Hello,

We sell radio gear for 1/10 cars and large model helicopters, and we want a standard-size digital servo of our own for steering and swashplates. We expect to sell 20,000 a year. It is a premium product in its class, so cost matters less than speed and strength.

At 6 V it must give 1.18 N m stalled and 0.08 s per 60°. It must hold 0.3 N m all day. At a stall the linkage pulls sideways on a 20 mm horn with 59 N. We need 65° of travel each way and less than 1° of play. After a fault the output must never pass 110° from neutral, or it tears up the linkage.

The supply is 4.8 to 6.0 V from the receiver, which gives 6 A for short bursts. The command is a pulse, 1520 µs at neutral, at 250 to 333 Hz. The plug is the usual three-way type for 0.64 mm square pins at 2.54 mm. The jacketed lead must be at least 180 mm long and survive a 20 N tug.

It drops into our existing plates: an opening of 41.5 x 20.7 mm, with screws on 48 x 10 mm in 4.4 mm grommets. Our horns have the 25-tooth, 5.9 mm spline and an M3 screw. Keep it within 65 mm long, 28 mm below the plate's top face and 19 mm above it, and under 72 g with its lead. Dust and grit are normal; waterproofing isn't asked for.

Our factory has moulding, turning, milling, gear cutting, presswork and assembly. Regular suppliers do castings, extrusions, heat treatment, plating, circuit boards, cut film, motors and bearings.

Regards

**Design reasoning**

**What the torque and the opening demand**

Sizes are in mm.

Stalled, the servo must give 1.18 N m and carry 59 N on the horn. At 0.08 s per 60° the output turns at 750°/s, or 125 rpm. The plate's opening limits the case, so I make it 40.3 x 20.2, which leaves 0.6 at each end and 0.25 at each side.

**Fitting a motor and a 194:1 train into 20.2 mm**

1. **Motor: coreless and brushed, 17 across.** It leaves about 1.6 of wall each side. It runs at 24,300 rpm and stalls at 10 mN m and 5 A. An iron-core motor is cheaper, but its heavier rotor slows every reversal. A brushless one needs a three-phase bridge and rotor sensing on a board only 16.8 wide.

2. **Ratio: 24,300 / 125 = 194.** The stages are 10:46, 11:45, 12:44 and 11:31. With an estimated 61% efficiency, 0.010 x 194 x 0.61 = 1.18 N m. Three stages would save parts. But with the last one at 31:11, the other two must make 69:1, or 8.3 each. An 83-tooth wheel of module 0.3 is about 25 across, and the cover is 18.0 wide inside. The ratio gives 0.08 s only at the motor's full speed, and at the 5.9 A that the firmware allows, a motor of the same 10 mN m can be only 18% faster: 0.068 s, plus about 0.025 s for this rotor's run-up. So the motor must be wound that much faster and have at most a third of the rotor inertia, which makes 0.076 s and leaves the rest for gear friction. Whether 0.004 s is enough for that has to be measured.

3. **Two gear pins, not three.** The first three stages each total 56 teeth of module 0.3, so all have centres of 8.4, and the gears alternate between two pins. The outer pin stands directly over the motor. A hood in the deck covers the motor pinion and carries that pin, and the second wheel is a hat that fits over the hood.

4. **Last stage: module 0.5, 4.0 wide.** Its tooth force is 1.18 N m / 7.97 mm = 148 N. The output wheel is 16.8 across and clears the case-screw bosses by under 0.3, so it can't grow.

**Small teeth that survive a stall**

5. **Separate pinions and wheels.** A compound gear in one piece can't be hobbed, because the wheel stands in the hob's way. So the teeth of its pinion are turned down to stubs at one end and pressed into a broached hole that follows them. The teeth carry the torque, not friction.

6. **Materials follow load and speed.** The first wheel is hard-anodised 7075, which keeps the fastest compound gear light. The three compound-gear pinions and the other two wheels are 42CrMo4 at 48 HRC. In 7075 the second wheel would be 1.5 g lighter, but its flanks would see up to about 860 MPa at stall, slightly over the 840 at which they yield. Steel is stiffer, which makes it 860 x √(113 GPa / 59 GPa) = 1190 MPa, but at this hardness it yields only at about 2300. The third wheel sees the most: 72 N on 2.2 of width, or about 1600 MPa. The output gear is stainless 420 at the same hardness, since its spline stands outside. The motor pinion is brass; it sees only 10 mN m / 1.5 mm = 6.7 N. On a face 1.0 wide that still makes about 500 MPa, and half-hard C360 yields at about 520, so its wear has to be tested; if it fails, the pinion must be steel.

7. **Play.** The pinions are shifted by +0.4 module, which all but removes the undercut of 10 to 12 teeth. Tooth thinning and 2.02 bores on 2.00 pins give an estimated 0.6° at the horn.

**Holding the output against the horn**

8. **Two ball bearings, 6 x 10, with 9.1 between their middles.** The horn's 59 N acts 13.85 above the lower bearing, and the teeth push with 148 / cos 24° = 162 N at 2.35 above it. Each bearing is taken with the horn's pull in its own worst direction.
   - Upper: (59 x 13.85 + 162 x 2.35) / 9.1 = 132 N.
   - Lower: (59 x 4.75 + 162 x 6.75) / 9.1 = 151 N.
   - Each is rated 218 N at rest. The upper one is shielded against grit.

9. **Hard stop at 95°.** A 2 mm dowel in the output wheel meets two lugs in the top cover. It bears 1.18 N m / 5.4 mm = 219 N. Bending at the wheel's face is 219 x 1.55 / 0.785 = 432 MPa, which a pin of 60 HRC takes. The bearings then carry up to 163 N. At full speed the winding alone brings ½ x 2 g x (17.3 m/s)² = 0.3 J. What pin, nylon lugs and teeth then bear has to be worked out, and the lugs cushioned if it is too much. A stop inside the potentiometer would need no extra part, but it would put the stall torque through a slit brass blade.

10. **Position sensing on the output itself.** The potentiometer sits under the deck, on the output's axis. Its blade is 1.56 thick when free and springs into a 1.5 slot, so it adds no play. Read with 12 bits over 220°, one step is 0.05°.

**A case that cools the motor and keeps gear centres**

11. **Aluminium in the middle, nylon above and below.** At a quarter of stall the winding loses 1.25² x 1.2 Ω = 1.9 W. With brushes and friction I estimate 2.5 W and a 35 K rise. The faster motor, at 5.9 A stalled, loses 1.48² x 1.02 Ω = 2.2 W in its winding, which makes about 2.8 W and 40 K. The 6063 middle case holds the can in a close 17.05 seat and carries this heat out. An all-nylon case would trap it. An all-aluminium one would double the roughly 10 g of deck and covers and reach 76 g, over the limit.

12. **Seats milled after moulding.** Deck and covers are PA6-GF30. Our moulding holds about 0.1, but the gear centres need 0.02. So the bearing and bush seats, the pilots and four lips on the deck are moulded with 0.15 of stock and then milled. The lips stand in milled rebates of the top cover and locate it with 0.01 of play.

13. **Four M2 x 30 screws** run from the bottom through the whole stack and reach 6.5 into the top cover, where they form their thread.

**Board and lead**

14. The board lies under the motor, whose terminals solder straight into it, so no motor wires are needed. Its free end rests on two ledges. It carries a microcontroller and an H-bridge rated over 10 A. A reversal at full speed could draw up to 10 A, so the firmware reads the motor's current across a 5 mΩ shunt and limits it to 5.9 A, which leaves 0.1 A for the board. At stall the shunt takes 5 A x 5 mΩ = 0.025 V, or 0.4% of the torque. A PET film on the bottom cover backs up the 1.0 nylon floor. Three thin wires with a service loop reach the potentiometer.

15. The lead's strain relief has a flange of 10.8 x 6.0 behind a 5.0 hole. A 20 N tug spreads over 45 mm², or 0.4 MPa.

**Making**

- Deck, top and bottom covers: injection moulded with 0.6° draft; deck and top cover then milled.
- Middle case: extruded, sawn, milled, black anodised. One constant section holds the motor seat and screw channels.
- Wheel 1: turned, broached, hobbed, hard anodised. Its teeth are cut thinner by the coat.
- Wheels 2 and 3 and pinions 1 to 3: turned, broached or reamed, hobbed, hardened, blackened.
- Output gear: turned, milled, hobbed, hardened, bearing seats ground, passivated.
- Motor pinion and bushes: brass off the bar.
- Strain relief and boot: TPE moulded over the lead.
- Film and label: die-cut.
- Control board: four layers of FR4, from the board supplier.
- Bought: motor, potentiometer, bearings, pins, screws, plug.

**Assembly**

1. Press the motor pinion onto its shaft, the other pinions into their wheels, the bushes and upper bearing into the top cover, and the lower bearing into the output gear. Bond in the stop pin.
2. Fit the deck bush, potentiometer and motor to the deck, then the middle case from below.
3. Lower gear 1 held 0.55 off its axis, slide it under the hood, and push in both pins.
4. Add the output gear, gear 2 and gear 3, greased, then the top cover.
5. Solder lead and potentiometer wires to the board, insert board and strain relief together, and solder the motor terminals from below.
6. Fit the bottom cover and four screws. Calibrate, then stick on the label.

For service, the same four screws open both ends. The gears lift out upwards, gear 1 last, once its pin is pulled.

**Check against the brief**

| Target | Verdict |
|---|---|
| 1.18 N m stalled | not shown: torque only just reached by calculation, on an estimated efficiency and with all 6 V at the motor; the drop in lead, plug and bridge has to be worked out and the winding chosen to make it up; efficiency and flanks to be tested |
| 0.08 s per 60° | not met: 750°/s by calculation, but only at the motor's full speed; run-up and gear friction lower it, by how much is to be tested |
| 0.3 N m lasting | rated 0.3; heating to be tested |
| 59 N on the horn | bearings met, at 151 of 218 N; cover and tabs to be tested |
| 65° travel | met, 75° |
| Never past 110° | stop at 95°; impact at full speed to be worked out and tested |
| Play under 1° | estimated 0.6°; to be tested |
| 4.8 to 6.0 V, 6 A | stall met at 5 A; a reversal at full speed could draw up to 10 A, or nearly 12 A with the faster motor, so the firmware limits either motor to 5.9 A; to be tested |
| Pulse command | firmware to be written and tested |
| Plug | met: three-way, for 0.64 pins at 2.54 |
| Lead 180 mm | met, about 200 |
| 20 N tug | to be tested |
| Opening, screw pattern, spline, M3 | met: 40.3 x 20.2 in 41.5 x 20.7, 4.4 holes on 48 x 10, 25 teeth 5.9 across, M3 6.5 deep; the soft strain relief goes through the opening first, at a tilt |
| 65 long, 28 below, 19 above | met: 56.0 with the strain relief, 25.2, 16.8 |
| Dust and grit | to be tested |
| 72 g | met, 66 g |
| 20,000 a year | tooling and processes chosen for it |
| Cost | not costed |

Weak spots:
- A stall draws 30 W, or 35 W with the faster motor. It warms the roughly 2 g of winding by 30 W / (2 g x 0.39 J/gK) = 38 K a second, and a jammed linkage can hold it until the winding overheats. So after 1 s the firmware cuts the current to a quarter, the lasting load. Whether 1 s is short enough, and how soon full current may return, has to be tested. The faster motor's lighter winding warms sooner and needs a shorter time.

- The first pinion has only 0.39 of rim under its teeth, and the second 0.54 at about three times the force. Their root stress has to be worked out with the thin rim; if it is too high, they need a thinner pin.
- The plug's sockets are rated for peaks of 6 A, since 5 A would only equal the stall current. Reversals reach the firmware's 5.9 A with either motor, and with the board's 0.1 A that leaves them no margin. Their maker has to confirm 6 A for the 1 s that the faster motor may stall, or the plug needs sockets with a higher rating, since a lower limit would cost torque.
- The seams overlap but aren't sealed. If grit gets in when tested, they need a gasket.
- The output holds only while powered.

The faster motor isn't in the model below. A smaller winding cup has less inertia but also gives less torque, so I have to work out with the motor's maker whether one with a third of the inertia still gives 10 mN m at 5.9 A, the winding's spread included, in the same can. The firmware's current limit and stall cut-back are still to be written. I can't release the servo until all three are done and the open points above are settled.

design.py (build123d, millimetres) builds the pieces and their assembly, and ends with product, the parts list, where each made piece names the folder of its shop programs. Its other words: bodies: what moves as one, the first standing still; joins: how the copies of a body hold; joints: a tree, each at 0 in the pose drawn; couples: gears, screws, belts and cables; cables: drawn only; order: each copy with the way it comes from, and how far; show: about six seconds of the product at work; yearly: how many are made in a year; spec: the ratings, loads, sizes and flows of such a product; drives: what moves each axis; tools: tool points with their payload. Part 1 of 2:

FILE: design.py
"""Standard-size coreless digital servo: at 6 V 1.18 N m, and 0.08 s per 60 degrees only at the motor's full speed."""

import functools
import math
from collections import namedtuple

from build123d import *


ON_BASE = (Align.CENTER, Align.CENTER, Align.MIN)
UNDER_TOP = (Align.CENTER, Align.CENTER, Align.MAX)

# ---- Case. Its four pieces share one origin, the middle of the bottom face.
CASE_L, CASE_W, CASE_H, CASE_R = 40.3, 20.2, 37.2, 1.0
LOWER_SEAM, UPPER_SEAM, COVER_SEAM, SEAM_EDGE = 6.2, 21.2, 24.6, 0.15
DRAFT = 0.6
LEAD_IN, INSIDE_R, FLOOR_R = 0.3, 0.3, 0.2  # chamfers, and the mouldings' inside corners
RIM, REBATE = 0.5, 0.8  # the rebate in both ends of the middle case
LIP_H, LIP_W, LIP_PLAY = 0.7, 0.8, 0.1
SEAT_STOCK = 0.15  # seats and register are milled after moulding, to hold the gear centres within 0.02
# The register locates and clocks the top cover: four lips on the deck stand in four rebates in the cover's walls
REGISTER_INSET, REGISTER_H, REGISTER_PLAY = 0.95, 1.0, 0.01
REGISTER_END, REGISTER_R = 3.6, 1.5  # a rebate runs out this far from a screw, with this radius
SCREW_X, SCREW_Y = 17.6, 7.55
SCREW_D, SCREW_L, SCREW_HEAD_D, SCREW_HEAD_H = 2.0, 30.0, 3.5, 1.0
SCREW_CLEAR, SCREW_PILOT, SCREW_BOSS_R = 2.2, 1.7, 2.0
CORNERS = [(sx, sy) for sx in (-1, 1) for sy in (-1, 1)]
SCREWS = [(sx * SCREW_X, sy * SCREW_Y) for sx, sy in CORNERS]

# ---- Gear train, 194:1
Teeth = namedtuple("Teeth", "module count shift thinning coat", defaults=[0])
PRESSURE_ANGLE = 20
SHIFT = 0.4  # in modules, as is a tooth's thinning, which gives the backlash: with the bores' play, 0.6 degrees at the output
ANODISE = 0.025  # by which hard anodising thickens an aluminium tooth
OUTPUT_CENTRES = 10.8  # of the last stage, which the output wheel's shift spreads


def involute(angle):
    return math.tan(angle) - angle


def centres(a, b):
    return a.module * (a.count + b.count) / 2


def spread(pinion, count, distance):
    """The wheel that meshes with the pinion at this centre distance."""
    wheel, pressure = pinion._replace(count=count), math.radians(PRESSURE_ANGLE)
    working = math.acos(centres(pinion, wheel) / distance * math.cos(pressure))
    shifts = (pinion.count + count) * (involute(working) - involute(pressure)) / (2 * math.tan(pressure))
    return wheel._replace(shift=round(shifts - pinion.shift, 3))


MOTOR_TEETH, WHEEL_1 = Teeth(0.3, 10, SHIFT, 0.05), Teeth(0.3, 46, -SHIFT, 0.12, ANODISE)  # module 0.3 is the finest hob
PINION_1, WHEEL_2 = Teeth(0.3, 11, SHIFT, 0.05), Teeth(0.3, 45, -SHIFT, 0.05)
PINION_2, WHEEL_3 = Teeth(0.3, 12, SHIFT, 0.04), Teeth(0.3, 44, -SHIFT, 0.04)
PINION_3 = Teeth(0.5, 11, SHIFT, 0.02)
OUTPUT_TEETH = spread(PINION_3, 31, OUTPUT_CENTRES)


def tip_r(teeth):
    return teeth.module * (teeth.count / 2 + 1 + teeth.shift)


def root_r(teeth):
    return tip_r(teeth) - 2.25 * teeth.module


OUTPUT_X = -10.0
CENTRE_X = OUTPUT_X + OUTPUT_CENTRES
MOTOR_X = CENTRE_X + centres(MOTOR_TEETH, WHEEL_1)  # the outer pin stands over the motor
PIN_D, PIN_EDGE, PIN_BORE, PIN_SEAT = 2.0, 0.15, 2.02, 1.98  # all three pins; a greased running bore, and the outer pin's socket
CENTRE_PIN_L, OUTER_PIN_L, PIN_TOP = 13.8, 9.8, 35.8  # captive between their seats' floors; the centre pin pulls out by hand
END_PLAY, GEAR_EDGE = 0.05, 0.1
MOTOR_PINION_Z, MOTOR_PINION_H, MOTOR_PINION_BORE = 23.1, 1.8, 1.45
WHEEL_1_Z, WHEEL_1_H = 23.6, 1.0
WHEEL_2_Z, WHEEL_2_H = 24.8, 1.5
HAT_D, HAT_BORE, HAT_H, HAT_WEB = 9.0, 7.0, 5.7, 1.6
WHEEL_3_Z, WHEEL_3_H = 30.8, 2.2
OUTPUT_Z, OUTPUT_H = 26.5, 4.0
DECK_BUSH_TOP, POST_TOP, COVER_BUSH_Z = 23.5, 28.65, 33.3  # thrust faces of the gears
BUSH_D, BUSH_SEAT, BUSH_MOUTH, DECK_BUSH_H, COVER_BUSH_H = 4.0, 3.96, 0.2, 1.5, 2.8  # reamed H7, where the pins slide in with 0.01 of play

# A pinion's teeth are turned down to stubs, which are pressed into the broached hole of its wheel
Pinion = namedtuple("Pinion", "teeth length stub_d stub_l pilot press")
ALUMINIUM_PRESS, STEEL_PRESS = 0.03, 0.02  # on the stubs' diameter, in the aluminium wheel and in the hardened ones
GEAR_1_Z, GEAR_2_Z, GEAR_3_TOP = DECK_BUSH_TOP + END_PLAY, POST_TOP + END_PLAY, COVER_BUSH_Z - END_PLAY
FIRST = Pinion(PINION_1, OUTPUT_Z - END_PLAY - GEAR_1_Z, 3.6, WHEEL_1_Z + WHEEL_1_H - GEAR_1_Z, 2.95, ALUMINIUM_PRESS)
SECOND = Pinion(PINION_2, GEAR_3_TOP - GEAR_2_Z, 3.9, WHEEL_2_Z + HAT_H - GEAR_2_Z, 3.25, STEEL_PRESS)
THIRD = Pinion(PINION_3, GEAR_3_TOP - OUTPUT_Z, 5.7, GEAR_3_TOP - WHEEL_3_Z, 4.9, STEEL_PRESS)

# ---- Output: the 25-tooth servo spline, 5.9 across, with the M3 horn screw's thread
SPLINE_TEETH, SPLINE_D, SPLINE_ROOT_D = 25, 5.9, 5.3
SPLINE_Z, SPLINE_TOP, SPLINE_EDGE = 38.0, 42.0, 0.25
SPLINE_RUN_OUT, COLLAR_ROOT = 0.3, 0.4
HORN_THREAD, HORN_PITCH, HORN_THREAD_L, HORN_DRILL_L = 3.0, 0.5, 6.5, 8.0  # depths
# Stalled, with 59 N on the horn, the lower bearing carries 151 N and the upper 132; each is rated 218 N at rest
Bearing = namedtuple("Bearing", "bore outside width shielded")
UPPER_BEARING, LOWER_BEARING, RING = Bearing(6, 10, 3, True), Bearing(6, 10, 2.5, False), 0.55  # MR106ZZ and MR106
UPPER_BEARING_Z, LOWER_BEARING_Z, COLLAR_D, HUB_D = 33.7, 24.9, 7.0, 12.0
HUB_PRESS, COVER_PRESS, JOURNAL_PLAY = 0.006, 0.02, 0.006  # outer rings are pressed in and inner rings slide on, so no press goes through the balls
RING_RELIEF = 0.2  # keeps a shoulder off the bearing's other ring
BLADE_T, BLADE_SLOT_L, BLADE_SLOT_H, BLADE_SLOT_R, BLADE_SLOT_EDGE = 1.5, 4.2, 2.0, 0.6, 0.2  # the potentiometer's slot
STOP_PIN_L, STOP_PIN_R, STOP_PIN_Z = 5.0, 5.4, 28.2  # it stands on the floor of its hole, captive under the cover
STOP_HOLE = 2.05  # a slip fit with retaining compound, since a press would crack the hardened wheel
TRAVEL, STOP_ANGLE = 75, 95  # each way: the controller's limit, and the hard stop

# ---- Top cover
COVER_WALL, ROOF_WALL = 1.1, 1.2
SHOULDER_NEAR, SHOULDER_PEAK, SHOULDER_FAR, COVER_EDGE = 32.8, 35.3, 32.6, 0.4
ROOF_FROM, ROOF_TO, ROOF_W, ROOF_R, ROOF_LEAN = -5.4, 15.1, 13.0, 1.5, 20
BOSS_D, BOSS_TOP, BOSS_LEAN, DISC_D, DISC_H, SHAFT_HOLE = 14.4, 37.7, 12, 11.0, 0.3, 6.1
LABEL_X, LABEL_L, LABEL_W, LABEL_R, LABEL_T = 6.2, 16.2, 10.8, 0.8, 0.15
TAB_L, TAB_Z, TAB_T, TAB_R, TAB_EDGE = 54.5, 25.2, 2.3, 1.3, 0.3
MOUNT_X, MOUNT_Y, MOUNT_D, MOUNT_SLOT = 48.0, 10.0, 4.4, 2.6  # standard servo mount, 48 x 10
TAB_RIB_W, TAB_RIB_H, TAB_RIB_LAND = 1.4, 2.2, 1.8
FOOT_BLEND = 0.4  # where roof and boss rise out of the shoulders
BOSS_UNDERSIDE, BEARING_WALL, BUSH_WALL = UPPER_BEARING_Z - RING_RELIEF, 1.4, 1.1
STOP_LUG_T, STOP_LUG_Y, STOP_LUG_Z, STOP_CORE_Y, STOP_CRADLE = 3.9, 4.6, 30.9, 7.4, 0.6  # they bear the stall's 219 N
GEAR_ROOM = 0.3
COVER_CEILING, UPPER_SEAT_TOP = COVER_BUSH_Z + COVER_BUSH_H, UPPER_BEARING_Z + UPPER_BEARING.width + END_PLAY

# ---- Deck
DECK_FLOOR = 23.2
POST_D, HOOD_BORE, HOOD_CAP_D, HOOD_CEILING = 6.4, 4.2, 3.5, 25.1
PEDESTAL_D, PEDESTAL_FLAT = 7.1, 3.1  # the flat's distance from the axis
GEAR_1_SLIP = 0.55  # gear 1 goes in this far off its pin, and slips under the hood
NEST_WALL, NEST_H = 1.0, 2.5
PILOT_PLAY = 0.02  # of motor and potentiometer in their milled pilots; the first mesh bears 0.07 of approach

# ---- Middle case
SIDE_WALL, END_WALL, SEAT_WALL, SEAT_MOUTH = 1.6, 1.8, 1.3, 38
SEAT_D, CHANNEL_D, PROFILE_R, REBATE_R = 17.05, 2.4, 0.45, 1.6

# ---- Bottom cover
BOTTOM_FLOOR, RECESS_H, RECESS_R, BOTTOM_EDGE = 1.0, 1.1, 2.1, 0.4
LEDGE_R = RECESS_R + BOTTOM_FLOOR  # the floor steps up over each recess
FILM_L, FILM_W, FILM_T, FILM_R, FILM_GAP = 35.6, 16.2, 0.25, 1.0, 0.5

# ---- Motor and potentiometer
MOTOR_D, MOTOR_L, MOTOR_SHAFT = 17.0, 17.0, 1.5
MOTOR_PILOT_D, MOTOR_PILOT_H, MOTOR_TAIL_D, MOTOR_TAIL_H = 5.0, 0.8, 6.0, 2.4
MOTOR_PILOT_TOP = UPPER_SEAM + MOTOR_PILOT_H + RING_RELIEF
MOTOR_SCREW_Y, MOTOR_SCREW_D, MOTOR_SCREW_L, MOTOR_SCREW_CLEAR, MOTOR_THREAD_L = 5.5, 1.6, 4.0, 1.8, 2.6
TERMINAL_Y, TERMINAL_D, TERMINAL_L = 6.0, 1.0, 1.8
POT_W, POT_H, POT_PILOT_D, POT_PILOT_H, POT_SHAFT = 9.6, 4.6, 4.0, 1.0, 3.0
POT_LUG_PITCH, POT_LUG_Y, POT_LUG_L = 2.5, -4.0, 2.0
BLADE_FREE, BLADE_L, BLADE_SLIT, BLADE_EDGE = 1.56, 6.0, 0.5, 0.25  # drawn free: the slot closes its two prongs, which press with 3.5 N and leave no play
POT_SCREW_D, POT_SCREW_L, POT_SCREW_PILOT, POT_SCREW_HEAD, POT_BOSS_D = 1.7, 4.0, 1.4, 5.0, 3.8
POT_SCREW_X, POT_SCREW_Y = OUTPUT_X + (POT_W + POT_BOSS_D) / 2, 3.2
POT_NIP = 0.15  # the boss is short by this, so that the screw's head always clamps the potentiometer

# ---- Control board
BOARD_FROM, BOARD_TO, BOARD_W, BOARD_T, BOARD_NOTCH_R = -16.8, 18.0, 16.8, 1.0, 2.3
BOARD_TOP = UPPER_SEAM - MOTOR_L
BOARD_Z = BOARD_TOP - BOARD_T
BOARD_TAIL_HOLE, TERMINAL_HOLE, LEAD_HOLE, POT_WIRE_HOLE = 6.4, 1.3, 1.0, 0.7
LEAD_PADS = [(-13.4, y) for y in (-2.3, 0, 2.3)]  # ground, plus, signal
POT_PADS = [(-10.8 - k * 1.8, -6.8) for k in (-1, 0, 1)]  # ground, wiper, 3.3 V
TERMINALS = [(MOTOR_X, s * TERMINAL_Y) for s in (-1, 1)]

# ---- Lead, strain relief, boot and plug
LEAD_D, CORE_D, POT_WIRE_D = 4.0, 1.2, 0.7
WIRE_BEND, LOOP_Y = 2.6, 4.0
RELIEF_D, RELIEF_L, RELIEF_GAP, DIMPLE_D, DIMPLE_H = 6.2, 8.2, 0.4, 1.0, 0.4
NOTCH_D, NECK_D = 5.0, 5.2
FLANGE_W, FLANGE_H, FLANGE_T = 10.8, 2 * (LOWER_SEAM - BOARD_Z), 1.2  # stands on the ledges, between the screw bosses
BOOT_L, BEAD_D, BEAD_PITCH, GROOVE_D = 18.0, 5.9, 1.6, 5.2
BOOT_SECTIONS = [(-14.8, 5.9, 5.5), (-10.0, 7.4, 5.5), (-5.0, 8.0, 4.5), (0.0, 8.0, 3.1)]  # place, width, thickness
JACKET_IN_BOOT, FAN_END = 8.0, -3.0  # from the jacket's end the cores fan out to the plug's pitch
PLUG_L, PLUG_W, PLUG_T, PLUG_PITCH = 14.5, 7.9, 2.7, 2.54  # JR servo plug for 0.64 square pins
PLUG_COLLAR_L, PLUG_COLLAR_W, PLUG_BEVEL = 4.4, 8.7, 0.6
LATCH_W, LATCH_TIP, WINDOW_END, SOCKET_W, SOCKET_FROM, SOCKET_TO = 1.5, 7.6, 9.4, 1.7, 2.0, 13.6
PLUG_AT, PLUG_HEADING, PLUG_RISE, PLUG_ROLL = (-52.0, -133.0, 4.3), -4, 3, 135
LEAD_PATH = [((-44, -2, 4.6), 188), ((-64, -10, 3.2), 210), ((-91, -42, 2.2), 244), ((-99, -78, 2.0), 272), ((-90, -114, 2.0), 304)]


# ---- Outlines that several pieces share
def case_outline(inset=0.0, radius=CASE_R):
    with BuildSketch() as outline:
        RectangleRounded(CASE_L - 2 * inset, CASE_W - 2 * inset, radius)
    return outline.sketch


def corner_pads(reach, radius=None, corners=CORNERS):
    """The corners of the case, to reach past each screw's axis."""
    side = 8.0
    with BuildSketch() as pads:
        with Locations([(sx * (SCREW_X - reach + side / 2), sy * (SCREW_Y - reach + side / 2)) for sx, sy in corners]):
            RectangleRounded(side, side, radius or reach)
    return pads.sketch


def room_outline(length, width, reach, radius=None):
    """The inside of a case piece, between its walls and its screw bosses."""
    with BuildSketch() as room:
        Rectangle(length, width)
        add(corner_pads(reach, radius), mode=Mode.SUBTRACT)
        fillet([v for v in room.vertices() if math.isclose(abs(v.X), length / 2) or math.isclose(abs(v.Y), width / 2)], INSIDE_R)
    return room.sketch


def drafted(sketch, z0, z1, angle=DRAFT):
    """A prism from z0 to z1 that narrows toward z1."""
    with BuildPart() as prism:
        with BuildSketch(Plane.XY.offset(z0)) as base:
            add(sketch)
        extrude(base.sketch, amount=z1 - z0)
        if angle:
            walls = prism.faces().filter_by(lambda face: abs(face.normal_at().Z) < 0.5)
            draft(walls, Plane((0, 0, z0), z_dir=(0, 0, z1 - z0)), angle)
    return prism.part


def post(x, y, d, z0, z1, angle=DRAFT):
    """A round boss or core pin, d across at z0, that narrows toward z1."""
    end = d / 2 - abs(z1 - z0) * math.tan(math.radians(angle))
    with BuildPart() as boss:
        with Locations((x, y, min(z0, z1))):
            if angle:
                Cone(*((d / 2, end) if z1 > z0 else (end, d / 2)), abs(z1 - z0), align=ON_BASE)
            else:
                Cylinder(d / 2, abs(z1 - z0), align=ON_BASE)
    return boss.part


def turned(profile, axis=Axis.Z):
    """A solid of revolution from (radius, z) corners, or (x, radius) corners about X."""
    with BuildPart() as solid:
        with BuildSketch(Plane.XZ):
            Polygon(*profile, align=None)
        revolve(axis=axis)
    return solid.part


def polar(r, angle):
    return r * math.cos(angle), r * math.sin(angle)


def half_tooth(teeth, r):
    """Half the angle that an involute tooth spans at radius r."""
    pressure = math.radians(PRESSURE_ANGLE)
    there = math.acos(min(1, teeth.module * teeth.count / 2 * math.cos(pressure) / r))
    thickness = math.pi / 2 + 2 * teeth.shift * math.tan(pressure) - teeth.thinning - teeth.coat / teeth.module
    return thickness / teeth.count + involute(pressure) - involute(there)


def gear_outline(teeth):
    """Involute teeth with round roots; the first tooth points along +X."""
    pitch, tip, foot = 2 * math.pi / teeth.count, tip_r(teeth), root_r(teeth) + 0.25 * teeth.module
    radii = [foot + (tip - foot) * k / 4 for k in range(5)]
    with BuildSketch() as outline:
        with BuildLine():
            for k in range(teeth.count):
                rising = [polar(r, k * pitch - half_tooth(teeth, r)) for r in radii]
                falling = [polar(r, k * pitch + half_tooth(teeth, r)) for r in radii]
                Spline(rising)
                ThreePointArc(rising[-1], polar(tip, k * pitch), falling[-1])
                Spline(falling)
                ThreePointArc(falling[0], polar(root_r(teeth), (k + 0.5) * pitch), polar(foot, (k + 1) * pitch - half_tooth(teeth, foot)))
        make_face()
    return outline.sketch


def tooth_gaps(teeth, z0, z1):
    with BuildPart() as gaps:
        with BuildSketch(Plane.XY.offset(z0)):
            Circle(tip_r(teeth) + 0.5)
            add(gear_outline(teeth), mode=Mode.SUBTRACT)
        extrude(amount=z1 - z0)
    return gaps.part


def stub_hole(pinion):
    """The broached hole that grips a pinion's stub teeth. Its slots follow their flanks and their round tips, on which the wheel is centred."""
    teeth, inner, outer = pinion.teeth, pinion.pilot / 2, (pinion.stub_d - pinion.press) / 2
    pitch, radii = 2 * math.pi / teeth.count, (inner, (inner + outer) / 2, outer)
    with BuildSketch() as hole:
        with BuildLine():
            for k in range(teeth.count):
                rising = [polar(r, k * pitch - half_tooth(teeth, r)) for r in radii]
                falling = [polar(r, k * pitch + half_tooth(teeth, r)) for r in radii]
                ThreePointArc(*rising)
                ThreePointArc(rising[-1], polar(outer, k * pitch), falling[-1])
                ThreePointArc(*falling)
                Line(falling[0], polar(inner, (k + 1) * pitch - half_tooth(teeth, inner)))
        make_face()
    return hole.sketch


# ---- Case pieces
def gable(drop=0.0):
    """All that lies under the top cover's two sloping shoulders."""
    end = CASE_L / 2
    with BuildPart() as under:
        with BuildSketch(Plane.XZ):
            Polygon((-end, UPPER_SEAM), (end, UPPER_SEAM), (end, SHOULDER_FAR - drop), (OUTPUT_X, SHOULDER_PEAK - drop), (-end, SHOULDER_NEAR - drop), align=None)
        extrude(amount=CASE_W, both=True)
    return under.part


def roof_block(inset, z0, z1):
    """The raised roof over the gears, or with an inset the room in it."""
    with BuildPart() as roof:
        for z in (z0, z1):
            grow = (CASE_H - z) * math.tan(math.radians(ROOF_LEAN)) - inset
            with BuildSketch(Plane.XY.offset(z)):
                with Locations(((ROOF_FROM + ROOF_TO) / 2, 0)):
                    RectangleRounded(ROOF_TO - ROOF_FROM + 2 * grow, ROOF_W + 2 * grow, ROOF_R)
        loft(ruled=True)
    return roof.part


def register_runs():
    """The middle lines of the cover's four rebates, each from end to end."""
    x, y = CASE_L / 2 - REGISTER_INSET - REGISTER_R, CASE_W / 2 - REGISTER_INSET - REGISTER_R
    long, short = SCREW_X - REGISTER_END, SCREW_Y - REGISTER_END
    return [((-long, -y), (long, -y)), ((x, -short), (x, short)), ((long, y), (-long, y)), ((-x, short), (-x, -short))]


@functools.cache
def top_cover_room(stock=0.0):
    """The gear room, with everything that hangs into it left standing. As moulded, its seats have stock."""
    seat, relief = (UPPER_BEARING.outside - COVER_PRESS) / 2, UPPER_BEARING.outside / 2 - RING - RING_RELIEF
    stop_x, stop_y = polar(STOP_PIN_R, math.radians(180 - STOP_ANGLE))
    lug_x = OUTPUT_X + stop_x + PIN_D / 2 - STOP_CRADLE + STOP_LUG_T / 2
    with BuildSketch() as stop_lugs:  # cored beside the wall, against sink marks
        for width, y, mode in ((STOP_LUG_T, STOP_LUG_Y, Mode.ADD), (STOP_LUG_T - 2 * COVER_WALL, STOP_CORE_Y, Mode.SUBTRACT)):
            with Locations([(lug_x, s * (y + CASE_W / 4)) for s in (-1, 1)]):
                Rectangle(width, CASE_W / 2, mode=mode)
    with BuildPart() as room:
        add(gable(ROOF_WALL))
        add(roof_block(ROOF_WALL, WHEEL_3_Z, COVER_CEILING))
        # room for wheel 3 and for the stop pin's sweep
        add(post(CENTRE_X, 0, 2 * (tip_r(WHEEL_3) + GEAR_ROOM), WHEEL_3_Z, COVER_BUSH_Z))
        add(post(OUTPUT_X, 0, 2 * (STOP_PIN_R + PIN_D / 2 + GEAR_ROOM), WHEEL_3_Z, BOSS_UNDERSIDE))
        add(drafted(room_outline(CASE_L - 2 * COVER_WALL, CASE_W - 2 * COVER_WALL, SCREW_BOSS_R), COVER_SEAM, CASE_H), mode=Mode.INTERSECT)
        # bearing housing, bush bosses and the rib that ties them
        add(post(OUTPUT_X, 0, UPPER_BEARING.outside + 2 * BEARING_WALL, CASE_H, BOSS_UNDERSIDE), mode=Mode.SUBTRACT)
        for x in (CENTRE_X, MOTOR_X):
            add(post(x, 0, BUSH_D + 2 * BUSH_WALL, COVER_CEILING, COVER_BUSH_Z + RING_RELIEF), mode=Mode.SUBTRACT)
        with Locations(((OUTPUT_X + MOTOR_X) / 2, 0, UPPER_BEARING_Z)):
            Box(MOTOR_X - OUTPUT_X, COVER_WALL, CASE_H - UPPER_BEARING_Z, align=ON_BASE, mode=Mode.SUBTRACT)
        # stop lugs, each with a cradle for the pin
        add([drafted(lug, SHOULDER_PEAK, STOP_LUG_Z) for lug in stop_lugs.faces()], mode=Mode.SUBTRACT)
        add([post(OUTPUT_X + stop_x, s * stop_y, PIN_D + 0.05, WHEEL_3_Z, BOSS_UNDERSIDE) for s in (-1, 1)])
        # seats of the bearing and the bushes, and the screws' pilot holes
        floor, mouth, hole = UPPER_SEAT_TOP - stock, seat + GEAR_EDGE, SHAFT_HOLE / 2 - stock
        with Locations((OUTPUT_X, 0)):
            add(turned([(0, WHEEL_3_Z), (mouth + 0.03, WHEEL_3_Z), (mouth, BOSS_UNDERSIDE), (seat - stock, UPPER_BEARING_Z + 2 * stock),
                        (seat - stock, floor), (relief, floor), (relief, UPPER_SEAT_TOP + RING_RELIEF), (hole, UPPER_SEAT_TOP + RING_RELIEF),
                        (hole, BOSS_TOP + DISC_H), (0, BOSS_TOP + DISC_H)]))
        for x in (CENTRE_X, MOTOR_X):
            add(post(x, 0, BUSH_SEAT - 2 * stock, COVER_BUSH_Z, COVER_CEILING - stock, 0))
            add(post(x, 0, BUSH_SEAT + 2 * LEAD_IN, COVER_BUSH_Z + RING_RELIEF, COVER_BUSH_Z + RING_RELIEF + LEAD_IN + stock, 45))
        for x, y in SCREWS:
            add(post(x, y, SCREW_PILOT, COVER_SEAM, RECESS_H + SCREW_L + 0.6, 0))
            add(post(x, y, SCREW_PILOT + 2 * LEAD_IN, COVER_SEAM, COVER_SEAM + LEAD_IN, 45))
        if not stock:
            with BuildSketch(Plane.XY.offset(COVER_SEAM)):
                for start, end in register_runs():
                    SlotCenterPoint((Vector(start) + Vector(end)) / 2, end, 2 * REGISTER_R)
            extrude(amount=REGISTER_H + LIP_PLAY)
    return room.part


def make_top_cover(stock=0.0):
    foot = SHOULDER_FAR - COVER_EDGE  # roof and boss rise out of the shoulders from here
    with BuildPart() as roof:
        add(roof_block(0, foot, CASE_H))
        fillet(roof.edges().group_by(Axis.Z)[-1], COVER_EDGE)
    with BuildPart() as boss:
        add(post(OUTPUT_X, 0, BOSS_D + 2 * (BOSS_TOP - foot) * math.tan(math.radians(BOSS_LEAN)), foot, BOSS_TOP, BOSS_LEAN))
        fillet(boss.edges().group_by(Axis.Z)[-1], COVER_EDGE)
        add(post(OUTPUT_X, 0, DISC_D, BOSS_TOP, BOSS_TOP + DISC_H, BOSS_LEAN))
    with BuildPart() as tabs:  # as wide as the case, each with two open holes and a rib
        with BuildSketch(mode=Mode.PRIVATE) as plate:
            RectangleRounded(TAB_L, CASE_W, TAB_R)
        add(drafted(plate.sketch, TAB_Z, TAB_Z + TAB_T))
        fillet(tabs.edges().group_by(Axis.Z)[-1], TAB_EDGE)
        with BuildSketch(Plane.XY.offset(TAB_Z)):
            with GridLocations(MOUNT_X, MOUNT_Y, 2, 2):
                Circle(MOUNT_D / 2)
            with GridLocations(TAB_L, MOUNT_Y, 2, 2):
                Rectangle(TAB_L - MOUNT_X, MOUNT_SLOT)
        extrude(amount=TAB_T, mode=Mode.SUBTRACT)
        with BuildSketch(Plane.XZ):
            top, end, land = TAB_Z + TAB_T, TAB_L / 2 - 2 * TAB_EDGE, CASE_L / 2 + TAB_RIB_LAND
            Polygon((-end, top), (end, top), (land, top + TAB_RIB_H), (-land, top + TAB_RIB_H), align=None)
        extrude(amount=TAB_RIB_W / 2, both=True)
    with BuildPart() as cover:
        add(drafted(case_outline(), TAB_Z, CASE_H))
        add(gable(), mode=Mode.INTERSECT)
        fillet([e for e in cover.edges() if e.bounding_box().min.Z > foot], COVER_EDGE)
        add(roof.part + boss.part)
        fillet(cover.edges(Select.NEW), FOOT_BLEND)
        add(drafted(case_outline(), COVER_SEAM, TAB_Z, 0))
        chamfer(cover.edges().group_by(Axis.Z)[0], SEAM_EDGE)
        add(tabs.part)
        # label recess
        with BuildSketch(Plane.XY.offset(CASE_H)):
            with Locations((LABEL_X, 0)):
                RectangleRounded(LABEL_L + 0.3, LABEL_W + 0.3, LABEL_R)
        extrude(amount=-LABEL_T, mode=Mode.SUBTRACT)
        add(top_cover_room(stock), mode=Mode.SUBTRACT)
    return cover.part


def spigot_outline():
    """The lip by which deck and bottom cover stand in the middle case's rebates."""
    with BuildSketch() as lip:
        add(case_outline(RIM + LIP_PLAY, REBATE_R))
        add(room_outline(CASE_L - 2 * END_WALL, CASE_W - 2 * (RIM + LIP_PLAY + LIP_W), SCREW_BOSS_R), mode=Mode.SUBTRACT)
    return lip.sketch


def deck_hollows(stock=0.0):
    """What the deck's underside opens: the motor's pilot under its pinion's hood, and the potentiometer's pilot through the pedestal."""
    with BuildPart() as hollows:
        add(post(MOTOR_X, 0, HOOD_BORE + 0.1, UPPER_SEAM, HOOD_CEILING))
        for x, d, top in ((MOTOR_X, MOTOR_PILOT_D, MOTOR_PILOT_TOP), (OUTPUT_X, POT_PILOT_D, LOWER_BEARING_Z + LOWER_BEARING.width)):
            add(post(x, 0, d + PILOT_PLAY - 2 * stock, UPPER_SEAM, top, 0))
            add(post(x, 0, d + PILOT_PLAY + 2 * LEAD_IN, UPPER_SEAM, UPPER_SEAM + LEAD_IN + stock, 45))
        add(post(POT_SCREW_X, POT_SCREW_Y, POT_SCREW_PILOT, UPPER_SEAM - POT_H, UPPER_SEAM + 0.5, 0))
    return hollows.part


def make_deck(stock=0.0):
    """As moulded, its seats, register and thrust faces have stock."""
    lip_inset = COVER_WALL + LIP_PLAY
    with BuildPart() as tray:
        add(drafted(room_outline(CASE_L - 2 * (lip_inset + LIP_W), CASE_W - 2 * (lip_inset + LIP_W), SCREW_BOSS_R), DECK_FLOOR, COVER_SEAM, 0))
        fillet(tray.edges().group_by(Axis.Z)[0], FLOOR_R)
    with BuildPart() as hood:  # carries the outer pin over the motor pinion, and opens toward gear 1
        add(post(MOTOR_X, 0, POST_D, DECK_FLOOR, POST_TOP + stock))
        add(post(CENTRE_X, 0, 2 * (tip_r(WHEEL_1) + GEAR_ROOM + 0.1), OUTPUT_Z + OUTPUT_H, DECK_FLOOR), mode=Mode.SUBTRACT)
        add(post(MOTOR_X, 0, HOOD_CAP_D, HOOD_CEILING, POST_TOP + stock))
        add(post(MOTOR_X, 0, PIN_SEAT - 2 * stock, PIN_TOP - OUTER_PIN_L + stock, POST_TOP + stock, 0), mode=Mode.SUBTRACT)
    with BuildPart() as pedestal:  # carries the lower bearing; flat on the side of gear 1
        add(post(OUTPUT_X, 0, PEDESTAL_D, DECK_FLOOR, LOWER_BEARING_Z + stock))
        add(post(OUTPUT_X, 0, LOWER_BEARING.bore - JOURNAL_PLAY + 2 * stock, LOWER_BEARING_Z, LOWER_BEARING_Z + LOWER_BEARING.width, 0))
        chamfer(pedestal.edges().group_by(Axis.Z)[-1], RING_RELIEF + stock)
        with Locations((OUTPUT_X + PEDESTAL_FLAT, 0, DECK_FLOOR)):
            with Locations(Rotation(0, -DRAFT, 0)):
                Box(PEDESTAL_D, PEDESTAL_D, 4 * OUTPUT_H, align=(Align.MIN, Align.CENTER, Align.CENTER), mode=Mode.SUBTRACT)
    with BuildPart() as lips:  # the top cover's register
        with BuildSketch(Plane.XY.offset(COVER_SEAM)):
            add(case_outline(REGISTER_INSET + REGISTER_PLAY - stock))
        extrude(amount=REGISTER_H)
        chamfer(lips.edges().group_by(Axis.Z)[-1], LEAD_IN + stock)
        with BuildSketch(Plane.XY.offset(COVER_SEAM)):
            Rectangle(CASE_L - 2 * (lip_inset + LIP_W), CASE_W - 2 * (lip_inset + LIP_W))
            add(corner_pads(REGISTER_END + LIP_PLAY, INSIDE_R))
        extrude(amount=REGISTER_H, mode=Mode.SUBTRACT)
    with BuildPart() as deck:
        add(drafted(case_outline(), UPPER_SEAM, COVER_SEAM))
        chamfer(deck.edges().group_by(Axis.Z)[-1], SEAM_EDGE)
        add(tray.part, mode=Mode.SUBTRACT)
        add(drafted(spigot_outline(), UPPER_SEAM, UPPER_SEAM - LIP_H, 0))
        add([lips.part, hood.part, pedestal.part])
        # seat of the centre pin's bush
        add(post(CENTRE_X, 0, BUSH_D + 2 * BUSH_WALL, DECK_FLOOR, DECK_BUSH_TOP - GEAR_EDGE))
        add(post(CENTRE_X, 0, BUSH_SEAT - 2 * stock, DECK_BUSH_TOP - DECK_BUSH_H + stock, DECK_BUSH_TOP, 0), mode=Mode.SUBTRACT)
        # nest and screw boss of the potentiometer
        with BuildSketch(Plane.XY.offset(UPPER_SEAM)):
            with Locations((OUTPUT_X, 0)):
                RectangleRounded(POT_W + 2 * (LIP_PLAY + NEST_WALL), POT_W + 2 * (LIP_PLAY + NEST_WALL), NEST_WALL)
        extrude(amount=-NEST_H)
        add(post(POT_SCREW_X, POT_SCREW_Y, POT_BOSS_D, UPPER_SEAM, UPPER_SEAM - POT_H + POT_NIP))
        with BuildSketch() as nest:
            with Locations((OUTPUT_X, 0)):
                Rectangle(POT_W + 3 * LIP_PLAY, POT_W + 3 * LIP_PLAY)
        add(drafted(nest.sketch, UPPER_SEAM - POT_H, UPPER_SEAM), mode=Mode.SUBTRACT)
        add(deck_hollows(stock), mode=Mode.SUBTRACT)
        with Locations(SCREWS):
            Cylinder(SCREW_CLEAR / 2, COVER_SEAM, align=ON_BASE, mode=Mode.SUBTRACT)
        with Locations([(MOTOR_X, s * MOTOR_SCREW_Y) for s in (-1, 1)]):
            Cylinder(MOTOR_SCREW_CLEAR / 2, DECK_FLOOR, align=ON_BASE, mode=Mode.SUBTRACT)
    return deck.part


def case_profile(seat_d=SEAT_D):
    """The extruded section: a C-shaped motor seat, and a screw channel in each corner."""
    mouth = polar(MOTOR_D, math.radians(SEAT_MOUTH))
    with BuildSketch() as voids:
        Rectangle(CASE_L - 2 * END_WALL, CASE_W - 2 * SIDE_WALL)
        with Locations((MOTOR_X, 0)):
            Circle(SEAT_D / 2 + SEAT_WALL, mode=Mode.SUBTRACT)
        with BuildSketch(mode=Mode.PRIVATE) as opening:
            Polygon((MOTOR_X, 0), (MOTOR_X + mouth[0], -mouth[1]), (MOTOR_X + mouth[0], mouth[1]), align=None)
            Rectangle(CASE_L - 2 * END_WALL, CASE_W - 2 * SIDE_WALL, mode=Mode.INTERSECT)
        add(opening.sketch)
        with Locations(SCREWS):
            Circle(CHANNEL_D / 2)
        fillet([v for v in voids.vertices() if abs(v.X) < MOTOR_X + MOTOR_D / 3 and abs(v.Y) > MOTOR_D / 3], PROFILE_R)
        with Locations((MOTOR_X, 0)):
            Circle(seat_d / 2)
    with BuildSketch() as profile:
        add(case_outline())
        add(voids.sketch, mode=Mode.SUBTRACT)
    return profile.sketch


def make_middle_case():
    with BuildPart() as case:
        add(drafted(case_profile(), LOWER_SEAM, UPPER_SEAM, 0))
        chamfer([edge for end in case.faces().filter_by(Plane.XY) for edge in end.outer_wire().edges()], SEAM_EDGE)
        for z, depth in ((LOWER_SEAM, REBATE), (UPPER_SEAM, -REBATE)):
            add(drafted(case_outline(RIM, REBATE_R), z, z + depth, 0), mode=Mode.SUBTRACT)
        add(post(MOTOR_X, 0, SEAT_D + 2 * LEAD_IN, UPPER_SEAM - REBATE, UPPER_SEAM - REBATE - LEAD_IN, 45), mode=Mode.SUBTRACT)
        with BuildSketch(Plane.YZ.offset(-CASE_L / 2)):  # upper half of the lead's notch
            with Locations((0, LOWER_SEAM)):
                Circle(NOTCH_D / 2)
        extrude(amount=END_WALL, mode=Mode.SUBTRACT)
    return case.part


def bottom_cover_room():
    length, width = CASE_L - 2 * END_WALL, CASE_W - 2 * (RIM + LIP_PLAY + LIP_W)
    with BuildPart() as room:
        add(drafted(room_outline(length, width, SCREW_BOSS_R), LOWER_SEAM, BOTTOM_FLOOR))
        # steps over the recesses; two rise as ledges for the board's free end, whose other end hangs on the motor's terminals
        for corners, top in ((CORNERS[:2], BOARD_Z), (CORNERS[2:], RECESS_H + BOTTOM_FLOOR)):
            add(drafted(corner_pads(LEDGE_R, corners=corners), BOTTOM_FLOOR, top, 0), mode=Mode.SUBTRACT)
        fillet(room.edges().group_by(Axis.Z)[0], INSIDE_R)
        with BuildSketch(Plane.YZ.offset(-CASE_L / 2)):  # lower half of the lead's notch
            with Locations((0, LOWER_SEAM + LIP_H)):
                SlotCenterToCenter(2 * LIP_H, NOTCH_D, rotation=90)
        extrude(amount=2 * END_WALL)
        with Locations([(x, y, RECESS_H) for x, y in SCREWS]):
            Cylinder(SCREW_CLEAR / 2, LOWER_SEAM, align=ON_BASE)
    return room.part


def make_bottom_cover():
    with BuildPart() as cover:
        add(drafted(case_outline(), LOWER_SEAM, 0))
        fillet(cover.edges().group_by(Axis.Z)[0], BOTTOM_EDGE)
        add(drafted(corner_pads(RECESS_R), 0, RECESS_H, 0), mode=Mode.SUBTRACT)
        add(drafted(spigot_outline(), LOWER_SEAM, LOWER_SEAM + LIP_H, 0))
        add(bottom_cover_room(), mode=Mode.SUBTRACT)
    return cover.part


def make_label():
    with BuildPart() as label:
        with BuildSketch():
            RectangleRounded(LABEL_L, LABEL_W, LABEL_R)
        extrude(amount=LABEL_T)
    return label.part


def film_corners():
    """A cross that lies between the bottom cover's ledges and screw bosses."""
    x, y = SCREW_X - LEDGE_R - FILM_GAP, SCREW_Y - LEDGE_R - FILM_GAP
    half = [(-x, -FILM_W / 2), (x, -FILM_W / 2), (x, -y), (FILM_L / 2, -y), (FILM_L / 2, y), (x, y)]
    return half + [(-u, -v) for u, v in half]


def make_insulating_film():
    with BuildPart() as film:
        with BuildSketch() as cross:
            Polygon(*film_corners(), align=None)
            fillet(cross.vertices(), FILM_R)
        extrude(amount=FILM_T)
    return film.part


# ---- Gears and bushes
def bore_profile(bore, length, mouth):
    """A bore with a lead-in at each end, from its top down."""
    return [(bore / 2 + mouth, length), (bore / 2, length - mouth), (bore / 2, mouth), (bore / 2 + mouth, 0)]


def sleeve_profile(d, bore, length, mouth=GEAR_EDGE):
    r, edge = d / 2, GEAR_EDGE
    return [(r - edge, 0), (r, edge), (r, length - edge), (r - edge, length), *bore_profile(bore, length, mouth)]


def make_motor_pinion():
    with BuildPart() as pinion:
        add(turned(sleeve_profile(2 * tip_r(MOTOR_TEETH), MOTOR_PINION_BORE, MOTOR_PINION_H)))
        add(tooth_gaps(MOTOR_TEETH, 0, MOTOR_PINION_H), mode=Mode.SUBTRACT)
    return pinion.part


def stub_pinion(pinion):
    """Stub teeth from z = 0, full teeth above them."""
    stub, tip, edge = pinion.stub_d / 2, tip_r(pinion.teeth), GEAR_EDGE
    with BuildPart() as part:
        add(turned([(stub - edge, 0), (stub, edge), (stub, pinion.stub_l), (tip, pinion.stub_l),
                    (tip, pinion.length - edge), (tip - edge, pinion.length), *bore_profile(PIN_BORE, pinion.length, edge)]))
        add(tooth_gaps(pinion.teeth, 0, pinion.length), mode=Mode.SUBTRACT)
    return part.part


def make_pinion_1():
    return stub_pinion(FIRST)


def make_pinion_2():
    return stub_pinion(SECOND)


def make_pinion_3():
    return stub_pinion(THIRD)


def broached_wheel(teeth, width, pinion, hat=False):
    with BuildPart() as wheel:
        extrude(gear_outline(teeth), amount=width, dir=(0, 0, 1))
        if hat:
            Cylinder(HAT_D / 2, HAT_H, align=ON_BASE)
            chamfer(wheel.edges().group_by(Axis.Z)[-1], LEAD_IN)
            Cylinder(HAT_BORE / 2, HAT_H - HAT_WEB, align=ON_BASE, mode=Mode.SUBTRACT)
        extrude(stub_hole(pinion), amount=HAT_H, dir=(0, 0, 1), mode=Mode.SUBTRACT)
    return wheel.part


def make_wheel_1():
    return broached_wheel(WHEEL_1, WHEEL_1_H, FIRST)


def make_wheel_2():
    return broached_wheel(WHEEL_2, WHEEL_2_H, SECOND, hat=True)


def make_wheel_3():
    return broached_wheel(WHEEL_3, WHEEL_3_H, THIRD)


def output_profile(stock=0.0):
    """The output gear's turned outside, as (radius, z) from the spline's end to the hub's underside. Under the spline a plain land fills the cover's hole."""
    top, seat_z, wheel_z = (z - LOWER_BEARING_Z for z in (SPLINE_TOP, UPPER_BEARING_Z, OUTPUT_Z))
    seat_top, wheel_top = seat_z + UPPER_BEARING.width, wheel_z + OUTPUT_H
    spline, seat, wheel = SPLINE_D / 2, (UPPER_BEARING.bore - JOURNAL_PLAY) / 2 + stock, tip_r(OUTPUT_TEETH)
    return [(spline - SPLINE_EDGE, top), (spline, top - SPLINE_EDGE), (spline, seat_top + LEAD_IN), (seat, seat_top), (seat, seat_z),
            (COLLAR_D / 2, seat_z), (COLLAR_D / 2, wheel_top + COLLAR_ROOT), (COLLAR_D / 2 + COLLAR_ROOT, wheel_top),
            (wheel - RING_RELIEF, wheel_top), (wheel, wheel_top - RING_RELIEF), (wheel, wheel_z + GEAR_EDGE), (wheel - GEAR_EDGE, wheel_z),
            (HUB_D / 2, wheel_z), (HUB_D / 2, GEAR_EDGE), (HUB_D / 2 - GEAR_EDGE, 0)]


def output_pocket(stock=0.0):
    """The lower bearing's seat in the hub, as (radius, z) from its mouth inward."""
    seat, depth = (LOWER_BEARING.outside - HUB_PRESS) / 2, LOWER_BEARING.width
    relief = seat - RING - GEAR_EDGE
    return [(seat + RING_RELIEF, 0), (seat - stock, RING_RELIEF + stock), (seat - stock, depth), (relief, depth), (relief, depth + RING_RELIEF), (0, depth + RING_RELIEF)]


def spline_outline():
    """90 degree grooves, the first on +X."""
    with BuildSketch() as spline:
        Circle(SPLINE_D / 2)
        with PolarLocations(SPLINE_ROOT_D / 2, SPLINE_TEETH):
            Polygon((0, 0), (0.33, -0.33), (0.33, 0.33), align=None, mode=Mode.SUBTRACT)
    return spline.sketch


def make_output_gear():
    top, wheel_z, tap_drill = SPLINE_TOP - LOWER_BEARING_Z, OUTPUT_Z - LOWER_BEARING_Z, (HORN_THREAD - HORN_PITCH) / 2
    horn_hole = [(0, top - HORN_DRILL_L - tap_drill / math.tan(math.radians(59))), (tap_drill, top - HORN_DRILL_L), (tap_drill, top - HORN_THREAD_L),
                 (HORN_THREAD / 2, top - HORN_THREAD_L), (HORN_THREAD / 2, top - RING_RELIEF), (HORN_THREAD / 2 + RING_RELIEF, top)]
    with BuildPart() as grooves:  # of the spline; they run out into the land
        with BuildSketch(Plane.XY.offset(top)):
            Circle(SPLINE_D)
            add(spline_outline(), mode=Mode.SUBTRACT)
        extrude(amount=SPLINE_Z - SPLINE_TOP - SPLINE_RUN_OUT)
        foot = SPLINE_Z - LOWER_BEARING_Z
        add(post(0, 0, SPLINE_ROOT_D + 4 * SPLINE_RUN_OUT, foot - 2 * SPLINE_RUN_OUT, foot + SPLINE_RUN_OUT, 45), mode=Mode.SUBTRACT)
    with BuildPart() as gear:
        add(turned(output_profile() + output_pocket() + horn_hole))
        add(tooth_gaps(OUTPUT_TEETH, wheel_z, wheel_z + OUTPUT_H), mode=Mode.SUBTRACT)
        add(grooves.part, mode=Mode.SUBTRACT)
        with BuildSketch(Plane.XY.offset(LOWER_BEARING.width + RING_RELIEF)):
            RectangleRounded(BLADE_SLOT_L, BLADE_T, BLADE_SLOT_R)
        extrude(amount=BLADE_SLOT_H, mode=Mode.SUBTRACT)
        chamfer(gear.edges(Select.LAST).group_by(Axis.Z)[0], BLADE_SLOT_EDGE)
        add(post(-STOP_PIN_R, 0, STOP_HOLE, STOP_PIN_Z - LOWER_BEARING_Z, wheel_z + OUTPUT_H, 0), mode=Mode.SUBTRACT)
        chamfer(gear.edges(Select.LAST).group_by(Axis.Z)[-1], GEAR_EDGE)
    return gear.part


def make_deck_bush():
    return turned(sleeve_profile(BUSH_D, PIN_D, DECK_BUSH_H, BUSH_MOUTH))


def make_cover_bush():
    return turned(sleeve_profile(BUSH_D, PIN_D, COVER_BUSH_H, BUSH_MOUTH))


# ---- Board and the mouldings on the lead
def board_outline():
    with BuildSketch() as outline:
        with Locations(((BOARD_FROM + BOARD_TO) / 2, 0)):
            Rectangle(BOARD_TO - BOARD_FROM, BOARD_W)
        add(corner_pads(BOARD_NOTCH_R, 1.0), mode=Mode.SUBTRACT)
        with Locations((MOTOR_X, 0)):
            Circle(BOARD_TAIL_HOLE / 2, mode=Mode.SUBTRACT)
    return outline.sketch


def make_control_board():
    with BuildPart() as board:
        with BuildSketch():
            add(board_outline())
            for spots, d in ((TERMINALS, TERMINAL_HOLE), (LEAD_PADS, LEAD_HOLE), (POT_PADS, POT_WIRE_HOLE)):
                with Locations(spots):
                    Circle(d / 2, mode=Mode.SUBTRACT)
        extrude(amount=BOARD_T)
    return board.part


def make_strain_relief():
    """Along X, with the case's outer face at x = 0."""
    start, body, bore = -RELIEF_GAP - RELIEF_L, RELIEF_D / 2, LEAD_D / 2
    with BuildPart() as relief:
        with BuildSketch() as section:
            Polygon((start, bore), (END_WALL, bore), (END_WALL, NECK_D / 2), (-RELIEF_GAP, NECK_D / 2), (-RELIEF_GAP, body), (start, body), align=None)
            fillet([v for v in section.vertices() if math.isclose(v.Y, body)], 0.3)
        revolve(axis=Axis.X)
        with BuildSketch(Plane.YZ.offset(END_WALL)):
            RectangleRounded(FLANGE_W, FLANGE_H, INSIDE_R)
            Circle(bore, mode=Mode.SUBTRACT)
        extrude(amount=FLANGE_T)
        with Locations([(start + RELIEF_L / 2, 0, s * body) for s in (-1, 1)]):  # left by the mould's pins
            Cylinder(DIMPLE_D / 2, 2 * DIMPLE_H, mode=Mode.SUBTRACT)
    return relief.part


def lead_in_boot(beyond=0.0):
    """The end of the jacket and the three cores side by side, running so far out of the boot."""
    with BuildPart() as lead:
        with BuildSketch(Plane.YZ.offset(-BOOT_L - beyond)):
            Circle(LEAD_D / 2)
        extrude(amount=JACKET_IN_BOOT + beyond)
        for x, pitch in ((JACKET_IN_BOOT - BOOT_L, CORE_D), (FAN_END, PLUG_PITCH)):
            with BuildSketch(Plane.YZ.offset(x)):
                SlotOverall(2 * pitch + CORE_D + 0.2, CORE_D + 0.1)
        loft(ruled=True)
        extrude(lead.faces().sort_by(Axis.X)[-1], amount=beyond - FAN_END)
    return lead.part


def make_plug_boot():
    """Along X, ending at the plug at x = 0: a round body with two curved flats, and two beads."""
    start = BOOT_SECTIONS[0][0]
    with BuildPart() as boot:
        with BuildSketch():
            with BuildLine():
                side = Spline([(x, width / 2) for x, width, _ in BOOT_SECTIONS])
                Polyline(side @ 1, (0, 0), (start, 0), side @ 0)
            make_face()
        revolve(axis=Axis.X)
        with BuildSketch(Plane.XZ):
            with BuildLine():
                upper, lower = (Spline([(x, s * thickness / 2) for x, _, thickness in BOOT_SECTIONS]) for s in (1, -1))
                Line(upper @ 0, lower @ 0)
                Line(upper @ 1, lower @ 1)
            make_face()
        extrude(amount=PLUG_W, both=True, mode=Mode.INTERSECT)
        with BuildSketch():
            with Locations((-BOOT_L, 0)):
                Rectangle(2 * BEAD_PITCH, GROOVE_D / 2, align=Align.MIN)
            with Locations([(-BOOT_L + (k + 0.4) * BEAD_PITCH, BEAD_D / 2 - 0.55) for k in (0, 1)]):
                Circle(0.55)
        revolve(axis=Axis.X)
        add(lead_in_boot(), mode=Mode.SUBTRACT)
    return boot.part


# ---- Bought parts
def make_plug_housing():
    """Along X from the boot, latches on +Z."""
    with BuildPart() as plug:
        Box(PLUG_L, PLUG_W, PLUG_T, align=(Align.MIN, Align.CENTER, Align.CENTER))
        chamfer(plug.edges().filter_by(Axis.X).group_by(Axis.Z)[0], PLUG_BEVEL)  # the key against plugging it in reversed
        Box(PLUG_COLLAR_L, PLUG_COLLAR_W, PLUG_T, align=(Align.MIN, Align.CENTER, Align.CENTER))
        with BuildSketch(Plane.YZ):
            with GridLocations(PLUG_PITCH, 0, 3, 1):
                Rectangle(SOCKET_W, SOCKET_W)
        extrude(amount=SOCKET_TO, mode=Mode.SUBTRACT)
        with BuildSketch(Plane.YZ):
            with GridLocations(PLUG_PITCH, 0, 3, 1):
                Rectangle(1.0, 1.0)
        extrude(amount=PLUG_L, mode=Mode.SUBTRACT)
        with BuildSketch(Plane.XY.offset(PLUG_T / 2)):  # window, with a latch finger over each socket
            with Locations((PLUG_COLLAR_L, 0)):
                Rectangle(WINDOW_END - PLUG_COLLAR_L, PLUG_COLLAR_W, align=(Align.MIN, Align.CENTER))
                with GridLocations(0, PLUG_PITCH, 1, 3):
                    Rectangle(LATCH_TIP - PLUG_COLLAR_L, LATCH_W, align=(Align.MIN, Align.CENTER), mode=Mode.SUBTRACT)
        extrude(amount=-0.7, mode=Mode.SUBTRACT)
    return plug.part

def make_plug_socket():
    with BuildPart() as socket:
        with BuildSketch(Plane.YZ.offset(SOCKET_FROM)):
            Rectangle(SOCKET_W, SOCKET_W)
            Circle(0.5, mode=Mode.SUBTRACT)
        extrude(amount=SOCKET_TO - SOCKET_FROM)
        with Locations((LATCH_TIP, 0, SOCKET_W / 2)):  # the step behind which the latch drops
            Box(WINDOW_END - LATCH_TIP - 0.3, LATCH_W, 0.3, align=(Align.MIN, Align.CENTER, Align.MIN))
    return socket.part


def make_motor():
    """Face on z = 0: steel can, fixed magnet on its bearing tube, and brush cap."""
    can, bore = MOTOR_D / 2, MOTOR_SHAFT / 2 + 0.02
    outside = [(bore, MOTOR_PILOT_H), (MOTOR_PILOT_D / 2, MOTOR_PILOT_H), (MOTOR_PILOT_D / 2, 0), (can - LEAD_IN, 0), (can, -LEAD_IN),
               (can, LEAD_IN - MOTOR_L), (can - LEAD_IN, -MOTOR_L), (MOTOR_TAIL_D / 2, -MOTOR_L), (MOTOR_TAIL_D / 2, -MOTOR_L - MOTOR_TAIL_H), (0, -MOTOR_L - MOTOR_TAIL_H)]
    inside = [(0, -18.4), (2.0, -18.4), (2.0, -15.8), (7.4, -15.8), (7.4, -3.0), (6.2, -3.0), (6.2, -13.5), (bore, -13.5)]
    with BuildPart() as motor:
        add(turned(outside + inside))
        with Locations([(0, s * MOTOR_SCREW_Y) for s in (-1, 1)]):
            Cylinder(MOTOR_SCREW_D / 2, MOTOR_THREAD_L, align=UNDER_TOP, mode=Mode.SUBTRACT)
        with Locations([(0, s * TERMINAL_Y, -MOTOR_L) for s in (-1, 1)]):
            Cylinder(TERMINAL_D / 2, TERMINAL_L, align=UNDER_TOP)
    return motor.part


def make_motor_rotor():
    """Shaft, commutator and self-supporting winding cup."""
    shaft, top = MOTOR_SHAFT / 2, MOTOR_PINION_Z + MOTOR_PINION_H - UPPER_SEAM
    return turned([(0, top), (shaft - 0.15, top), (shaft, top - 0.15), (shaft, -13.8), (6.45, -13.8), (6.45, -3.4), (7.15, -3.4), (7.15, -15.0),
                   (1.4, -15.0), (1.4, -17.6), (shaft, -17.6), (shaft, -18.35), (0, -18.35)])


def make_potentiometer():
    """Face on z = 0, three solder lugs underneath."""
    with BuildPart() as pot:
        with BuildSketch():
            RectangleRounded(POT_W, POT_W, 0.6)
        extrude(amount=-POT_H)
        Cylinder(POT_PILOT_D / 2, POT_PILOT_H, align=ON_BASE)
        with Locations((0, 0, POT_PILOT_H)):
            Cylinder(POT_SHAFT / 2 + 0.02, POT_H, align=UNDER_TOP, mode=Mode.SUBTRACT)
        with Locations([(k * POT_LUG_PITCH, POT_LUG_Y, -POT_H) for k in (-1, 0, 1)]):
            Box(1.0, 0.3, POT_LUG_L, align=UNDER_TOP)
    return pot.part


def make_potentiometer_shaft():
    """Its end is a slit blade. The end stops inside let it meet the slot in one way only."""
    top, half = LOWER_BEARING_Z + LOWER_BEARING.width + BLADE_SLOT_H - UPPER_SEAM, BLADE_FREE / 2
    with BuildPart() as shaft:
        add(post(0, 0, POT_SHAFT, POT_PILOT_H - POT_H, top, 0))
        chamfer(shaft.edges().group_by(Axis.Z)[-1], LEAD_IN)
        with BuildSketch(Plane.YZ):
            Polygon((half, top - BLADE_L), (POT_SHAFT, top - BLADE_L), (POT_SHAFT, top), (half - BLADE_EDGE, top), (half, top - 2 * BLADE_EDGE), align=None)
            mirror(about=Plane.YZ)
            with Locations((0, top)):
                SlotOverall(2 * BLADE_L, BLADE_SLIT, rotation=90)
        extrude(amount=POT_SHAFT, both=True, mode=Mode.SUBTRACT)
    return shaft.part


def bearing_ring(bearing, outer):
    inside, outside, w, edge = bearing.bore / 2, bearing.outside / 2, bearing.width, 0.1
    if outer:
        return turned([(outside - RING, 0), (outside - edge, 0), (outside, edge), (outside, w - edge), (outside - edge, w), (outside - RING, w)])
    band, sunk = outside - RING - 0.02, edge if bearing.shielded else w / 4
    return turned([(inside + edge, 0), (inside + RING, 0), (inside + RING, sunk), (band, sunk), (band, w - sunk), (inside + RING, w - sunk),
                   (inside + RING, w), (inside + edge, w), (inside, w - edge), (inside, edge)])


def pin(length):
    r, edge = PIN_D / 2, PIN_EDGE
    return turned([(0, 0), (r - edge, 0), (r, edge), (r, length - edge), (r - edge, length), (0, length)])


def cross_screw(d, length, head_d, head_h):
    """Pan head on z = 0, shank toward -Z."""
    with BuildPart() as screw:
        Cylinder(head_d / 2, head_h, align=ON_BASE)
        fillet(screw.edges().group_by(Axis.Z)[-1], head_h / 2)
        Cylinder(d / 2, length, align=UNDER_TOP)
        chamfer(screw.edges().group_by(Axis.Z)[0], d / 8)
        with BuildSketch(Plane.XY.offset(head_h)):
            Rectangle(d, d / 4)
            Rectangle(d / 4, d)
        extrude(amount=-0.7 * head_h, mode=Mode.SUBTRACT)
    return screw.part


def meshing_angle(driver, driver_angle, driven, toward):
    """The angle at which driven, lying in the direction toward from driver, has a gap on its tooth."""
    return (toward + 180 + (driver.count * (toward - driver_angle) - 180) / driven.count) % (360 / driven.count)


GEAR_3_ANGLE = meshing_angle(OUTPUT_TEETH, 0, PINION_3, 0)
GEAR_2_ANGLE = meshing_angle(WHEEL_3, GEAR_3_ANGLE, PINION_2, 0)
GEAR_1_ANGLE = meshing_angle(WHEEL_2, GEAR_2_ANGLE, PINION_1, 180)
MOTOR_ANGLE = meshing_angle(WHEEL_1, GEAR_1_ANGLE, MOTOR_TEETH, 0)
FLIP = Rotation(180, 0, 0)
PLUG = Location(PLUG_AT) * Rotation(0, 0, PLUG_HEADING) * Rotation(0, -PLUG_RISE, 0) * Rotation(PLUG_ROLL, 0, 0)

if __name__ == "__main__":
    cover_bush, socket = make_cover_bush(), make_plug_socket()
    case_screw = cross_screw(SCREW_D, SCREW_L, SCREW_HEAD_D, SCREW_HEAD_H)
    motor_screw = cross_screw(MOTOR_SCREW_D, MOTOR_SCREW_L, 3.2, 1.3)
    assembly = Compound(children=[
        Location() * make_middle_case(),  # Middle case-1
        Location() * make_deck(),  # Gear deck-1
        Location() * make_top_cover(),  # Top cover-1
        Location() * make_bottom_cover(),  # Bottom cover-1
        Location((LABEL_X, 0, CASE_H - LABEL_T)) * make_label(),  # Label-1
        Location((0, 0, BOTTOM_FLOOR)) * make_insulating_film(),  # Insulating film-1
        *[Location((x, y, RECESS_H)) * FLIP * case_screw for x, y in SCREWS],  # Case screw
        Location((MOTOR_X, 0, UPPER_SEAM)) * make_motor(),  # Motor-1
        Location((MOTOR_X, 0, UPPER_SEAM)) * make_motor_rotor(),  # Motor rotor-1
        *[Location((MOTOR_X, s * MOTOR_SCREW_Y, DECK_FLOOR)) * motor_screw for s in (-1, 1)],  # Motor screw
        Location((MOTOR_X, 0, MOTOR_PINION_Z), MOTOR_ANGLE) * make_motor_pinion(),  # Motor pinion-1
        Location((CENTRE_X, 0, WHEEL_1_Z), GEAR_1_ANGLE) * make_wheel_1(),  # First wheel-1
        Location((CENTRE_X, 0, GEAR_1_Z), GEAR_1_ANGLE) * make_pinion_1(),  # First pinion-1
        Location((MOTOR_X, 0, WHEEL_2_Z), GEAR_2_ANGLE) * make_wheel_2(),  # Second wheel-1
        Location((MOTOR_X, 0, GEAR_2_Z), GEAR_2_ANGLE) * make_pinion_2(),  # Second pinion-1
        Location((CENTRE_X, 0, WHEEL_3_Z), GEAR_3_ANGLE) * make_wheel_3(),  # Third wheel-1
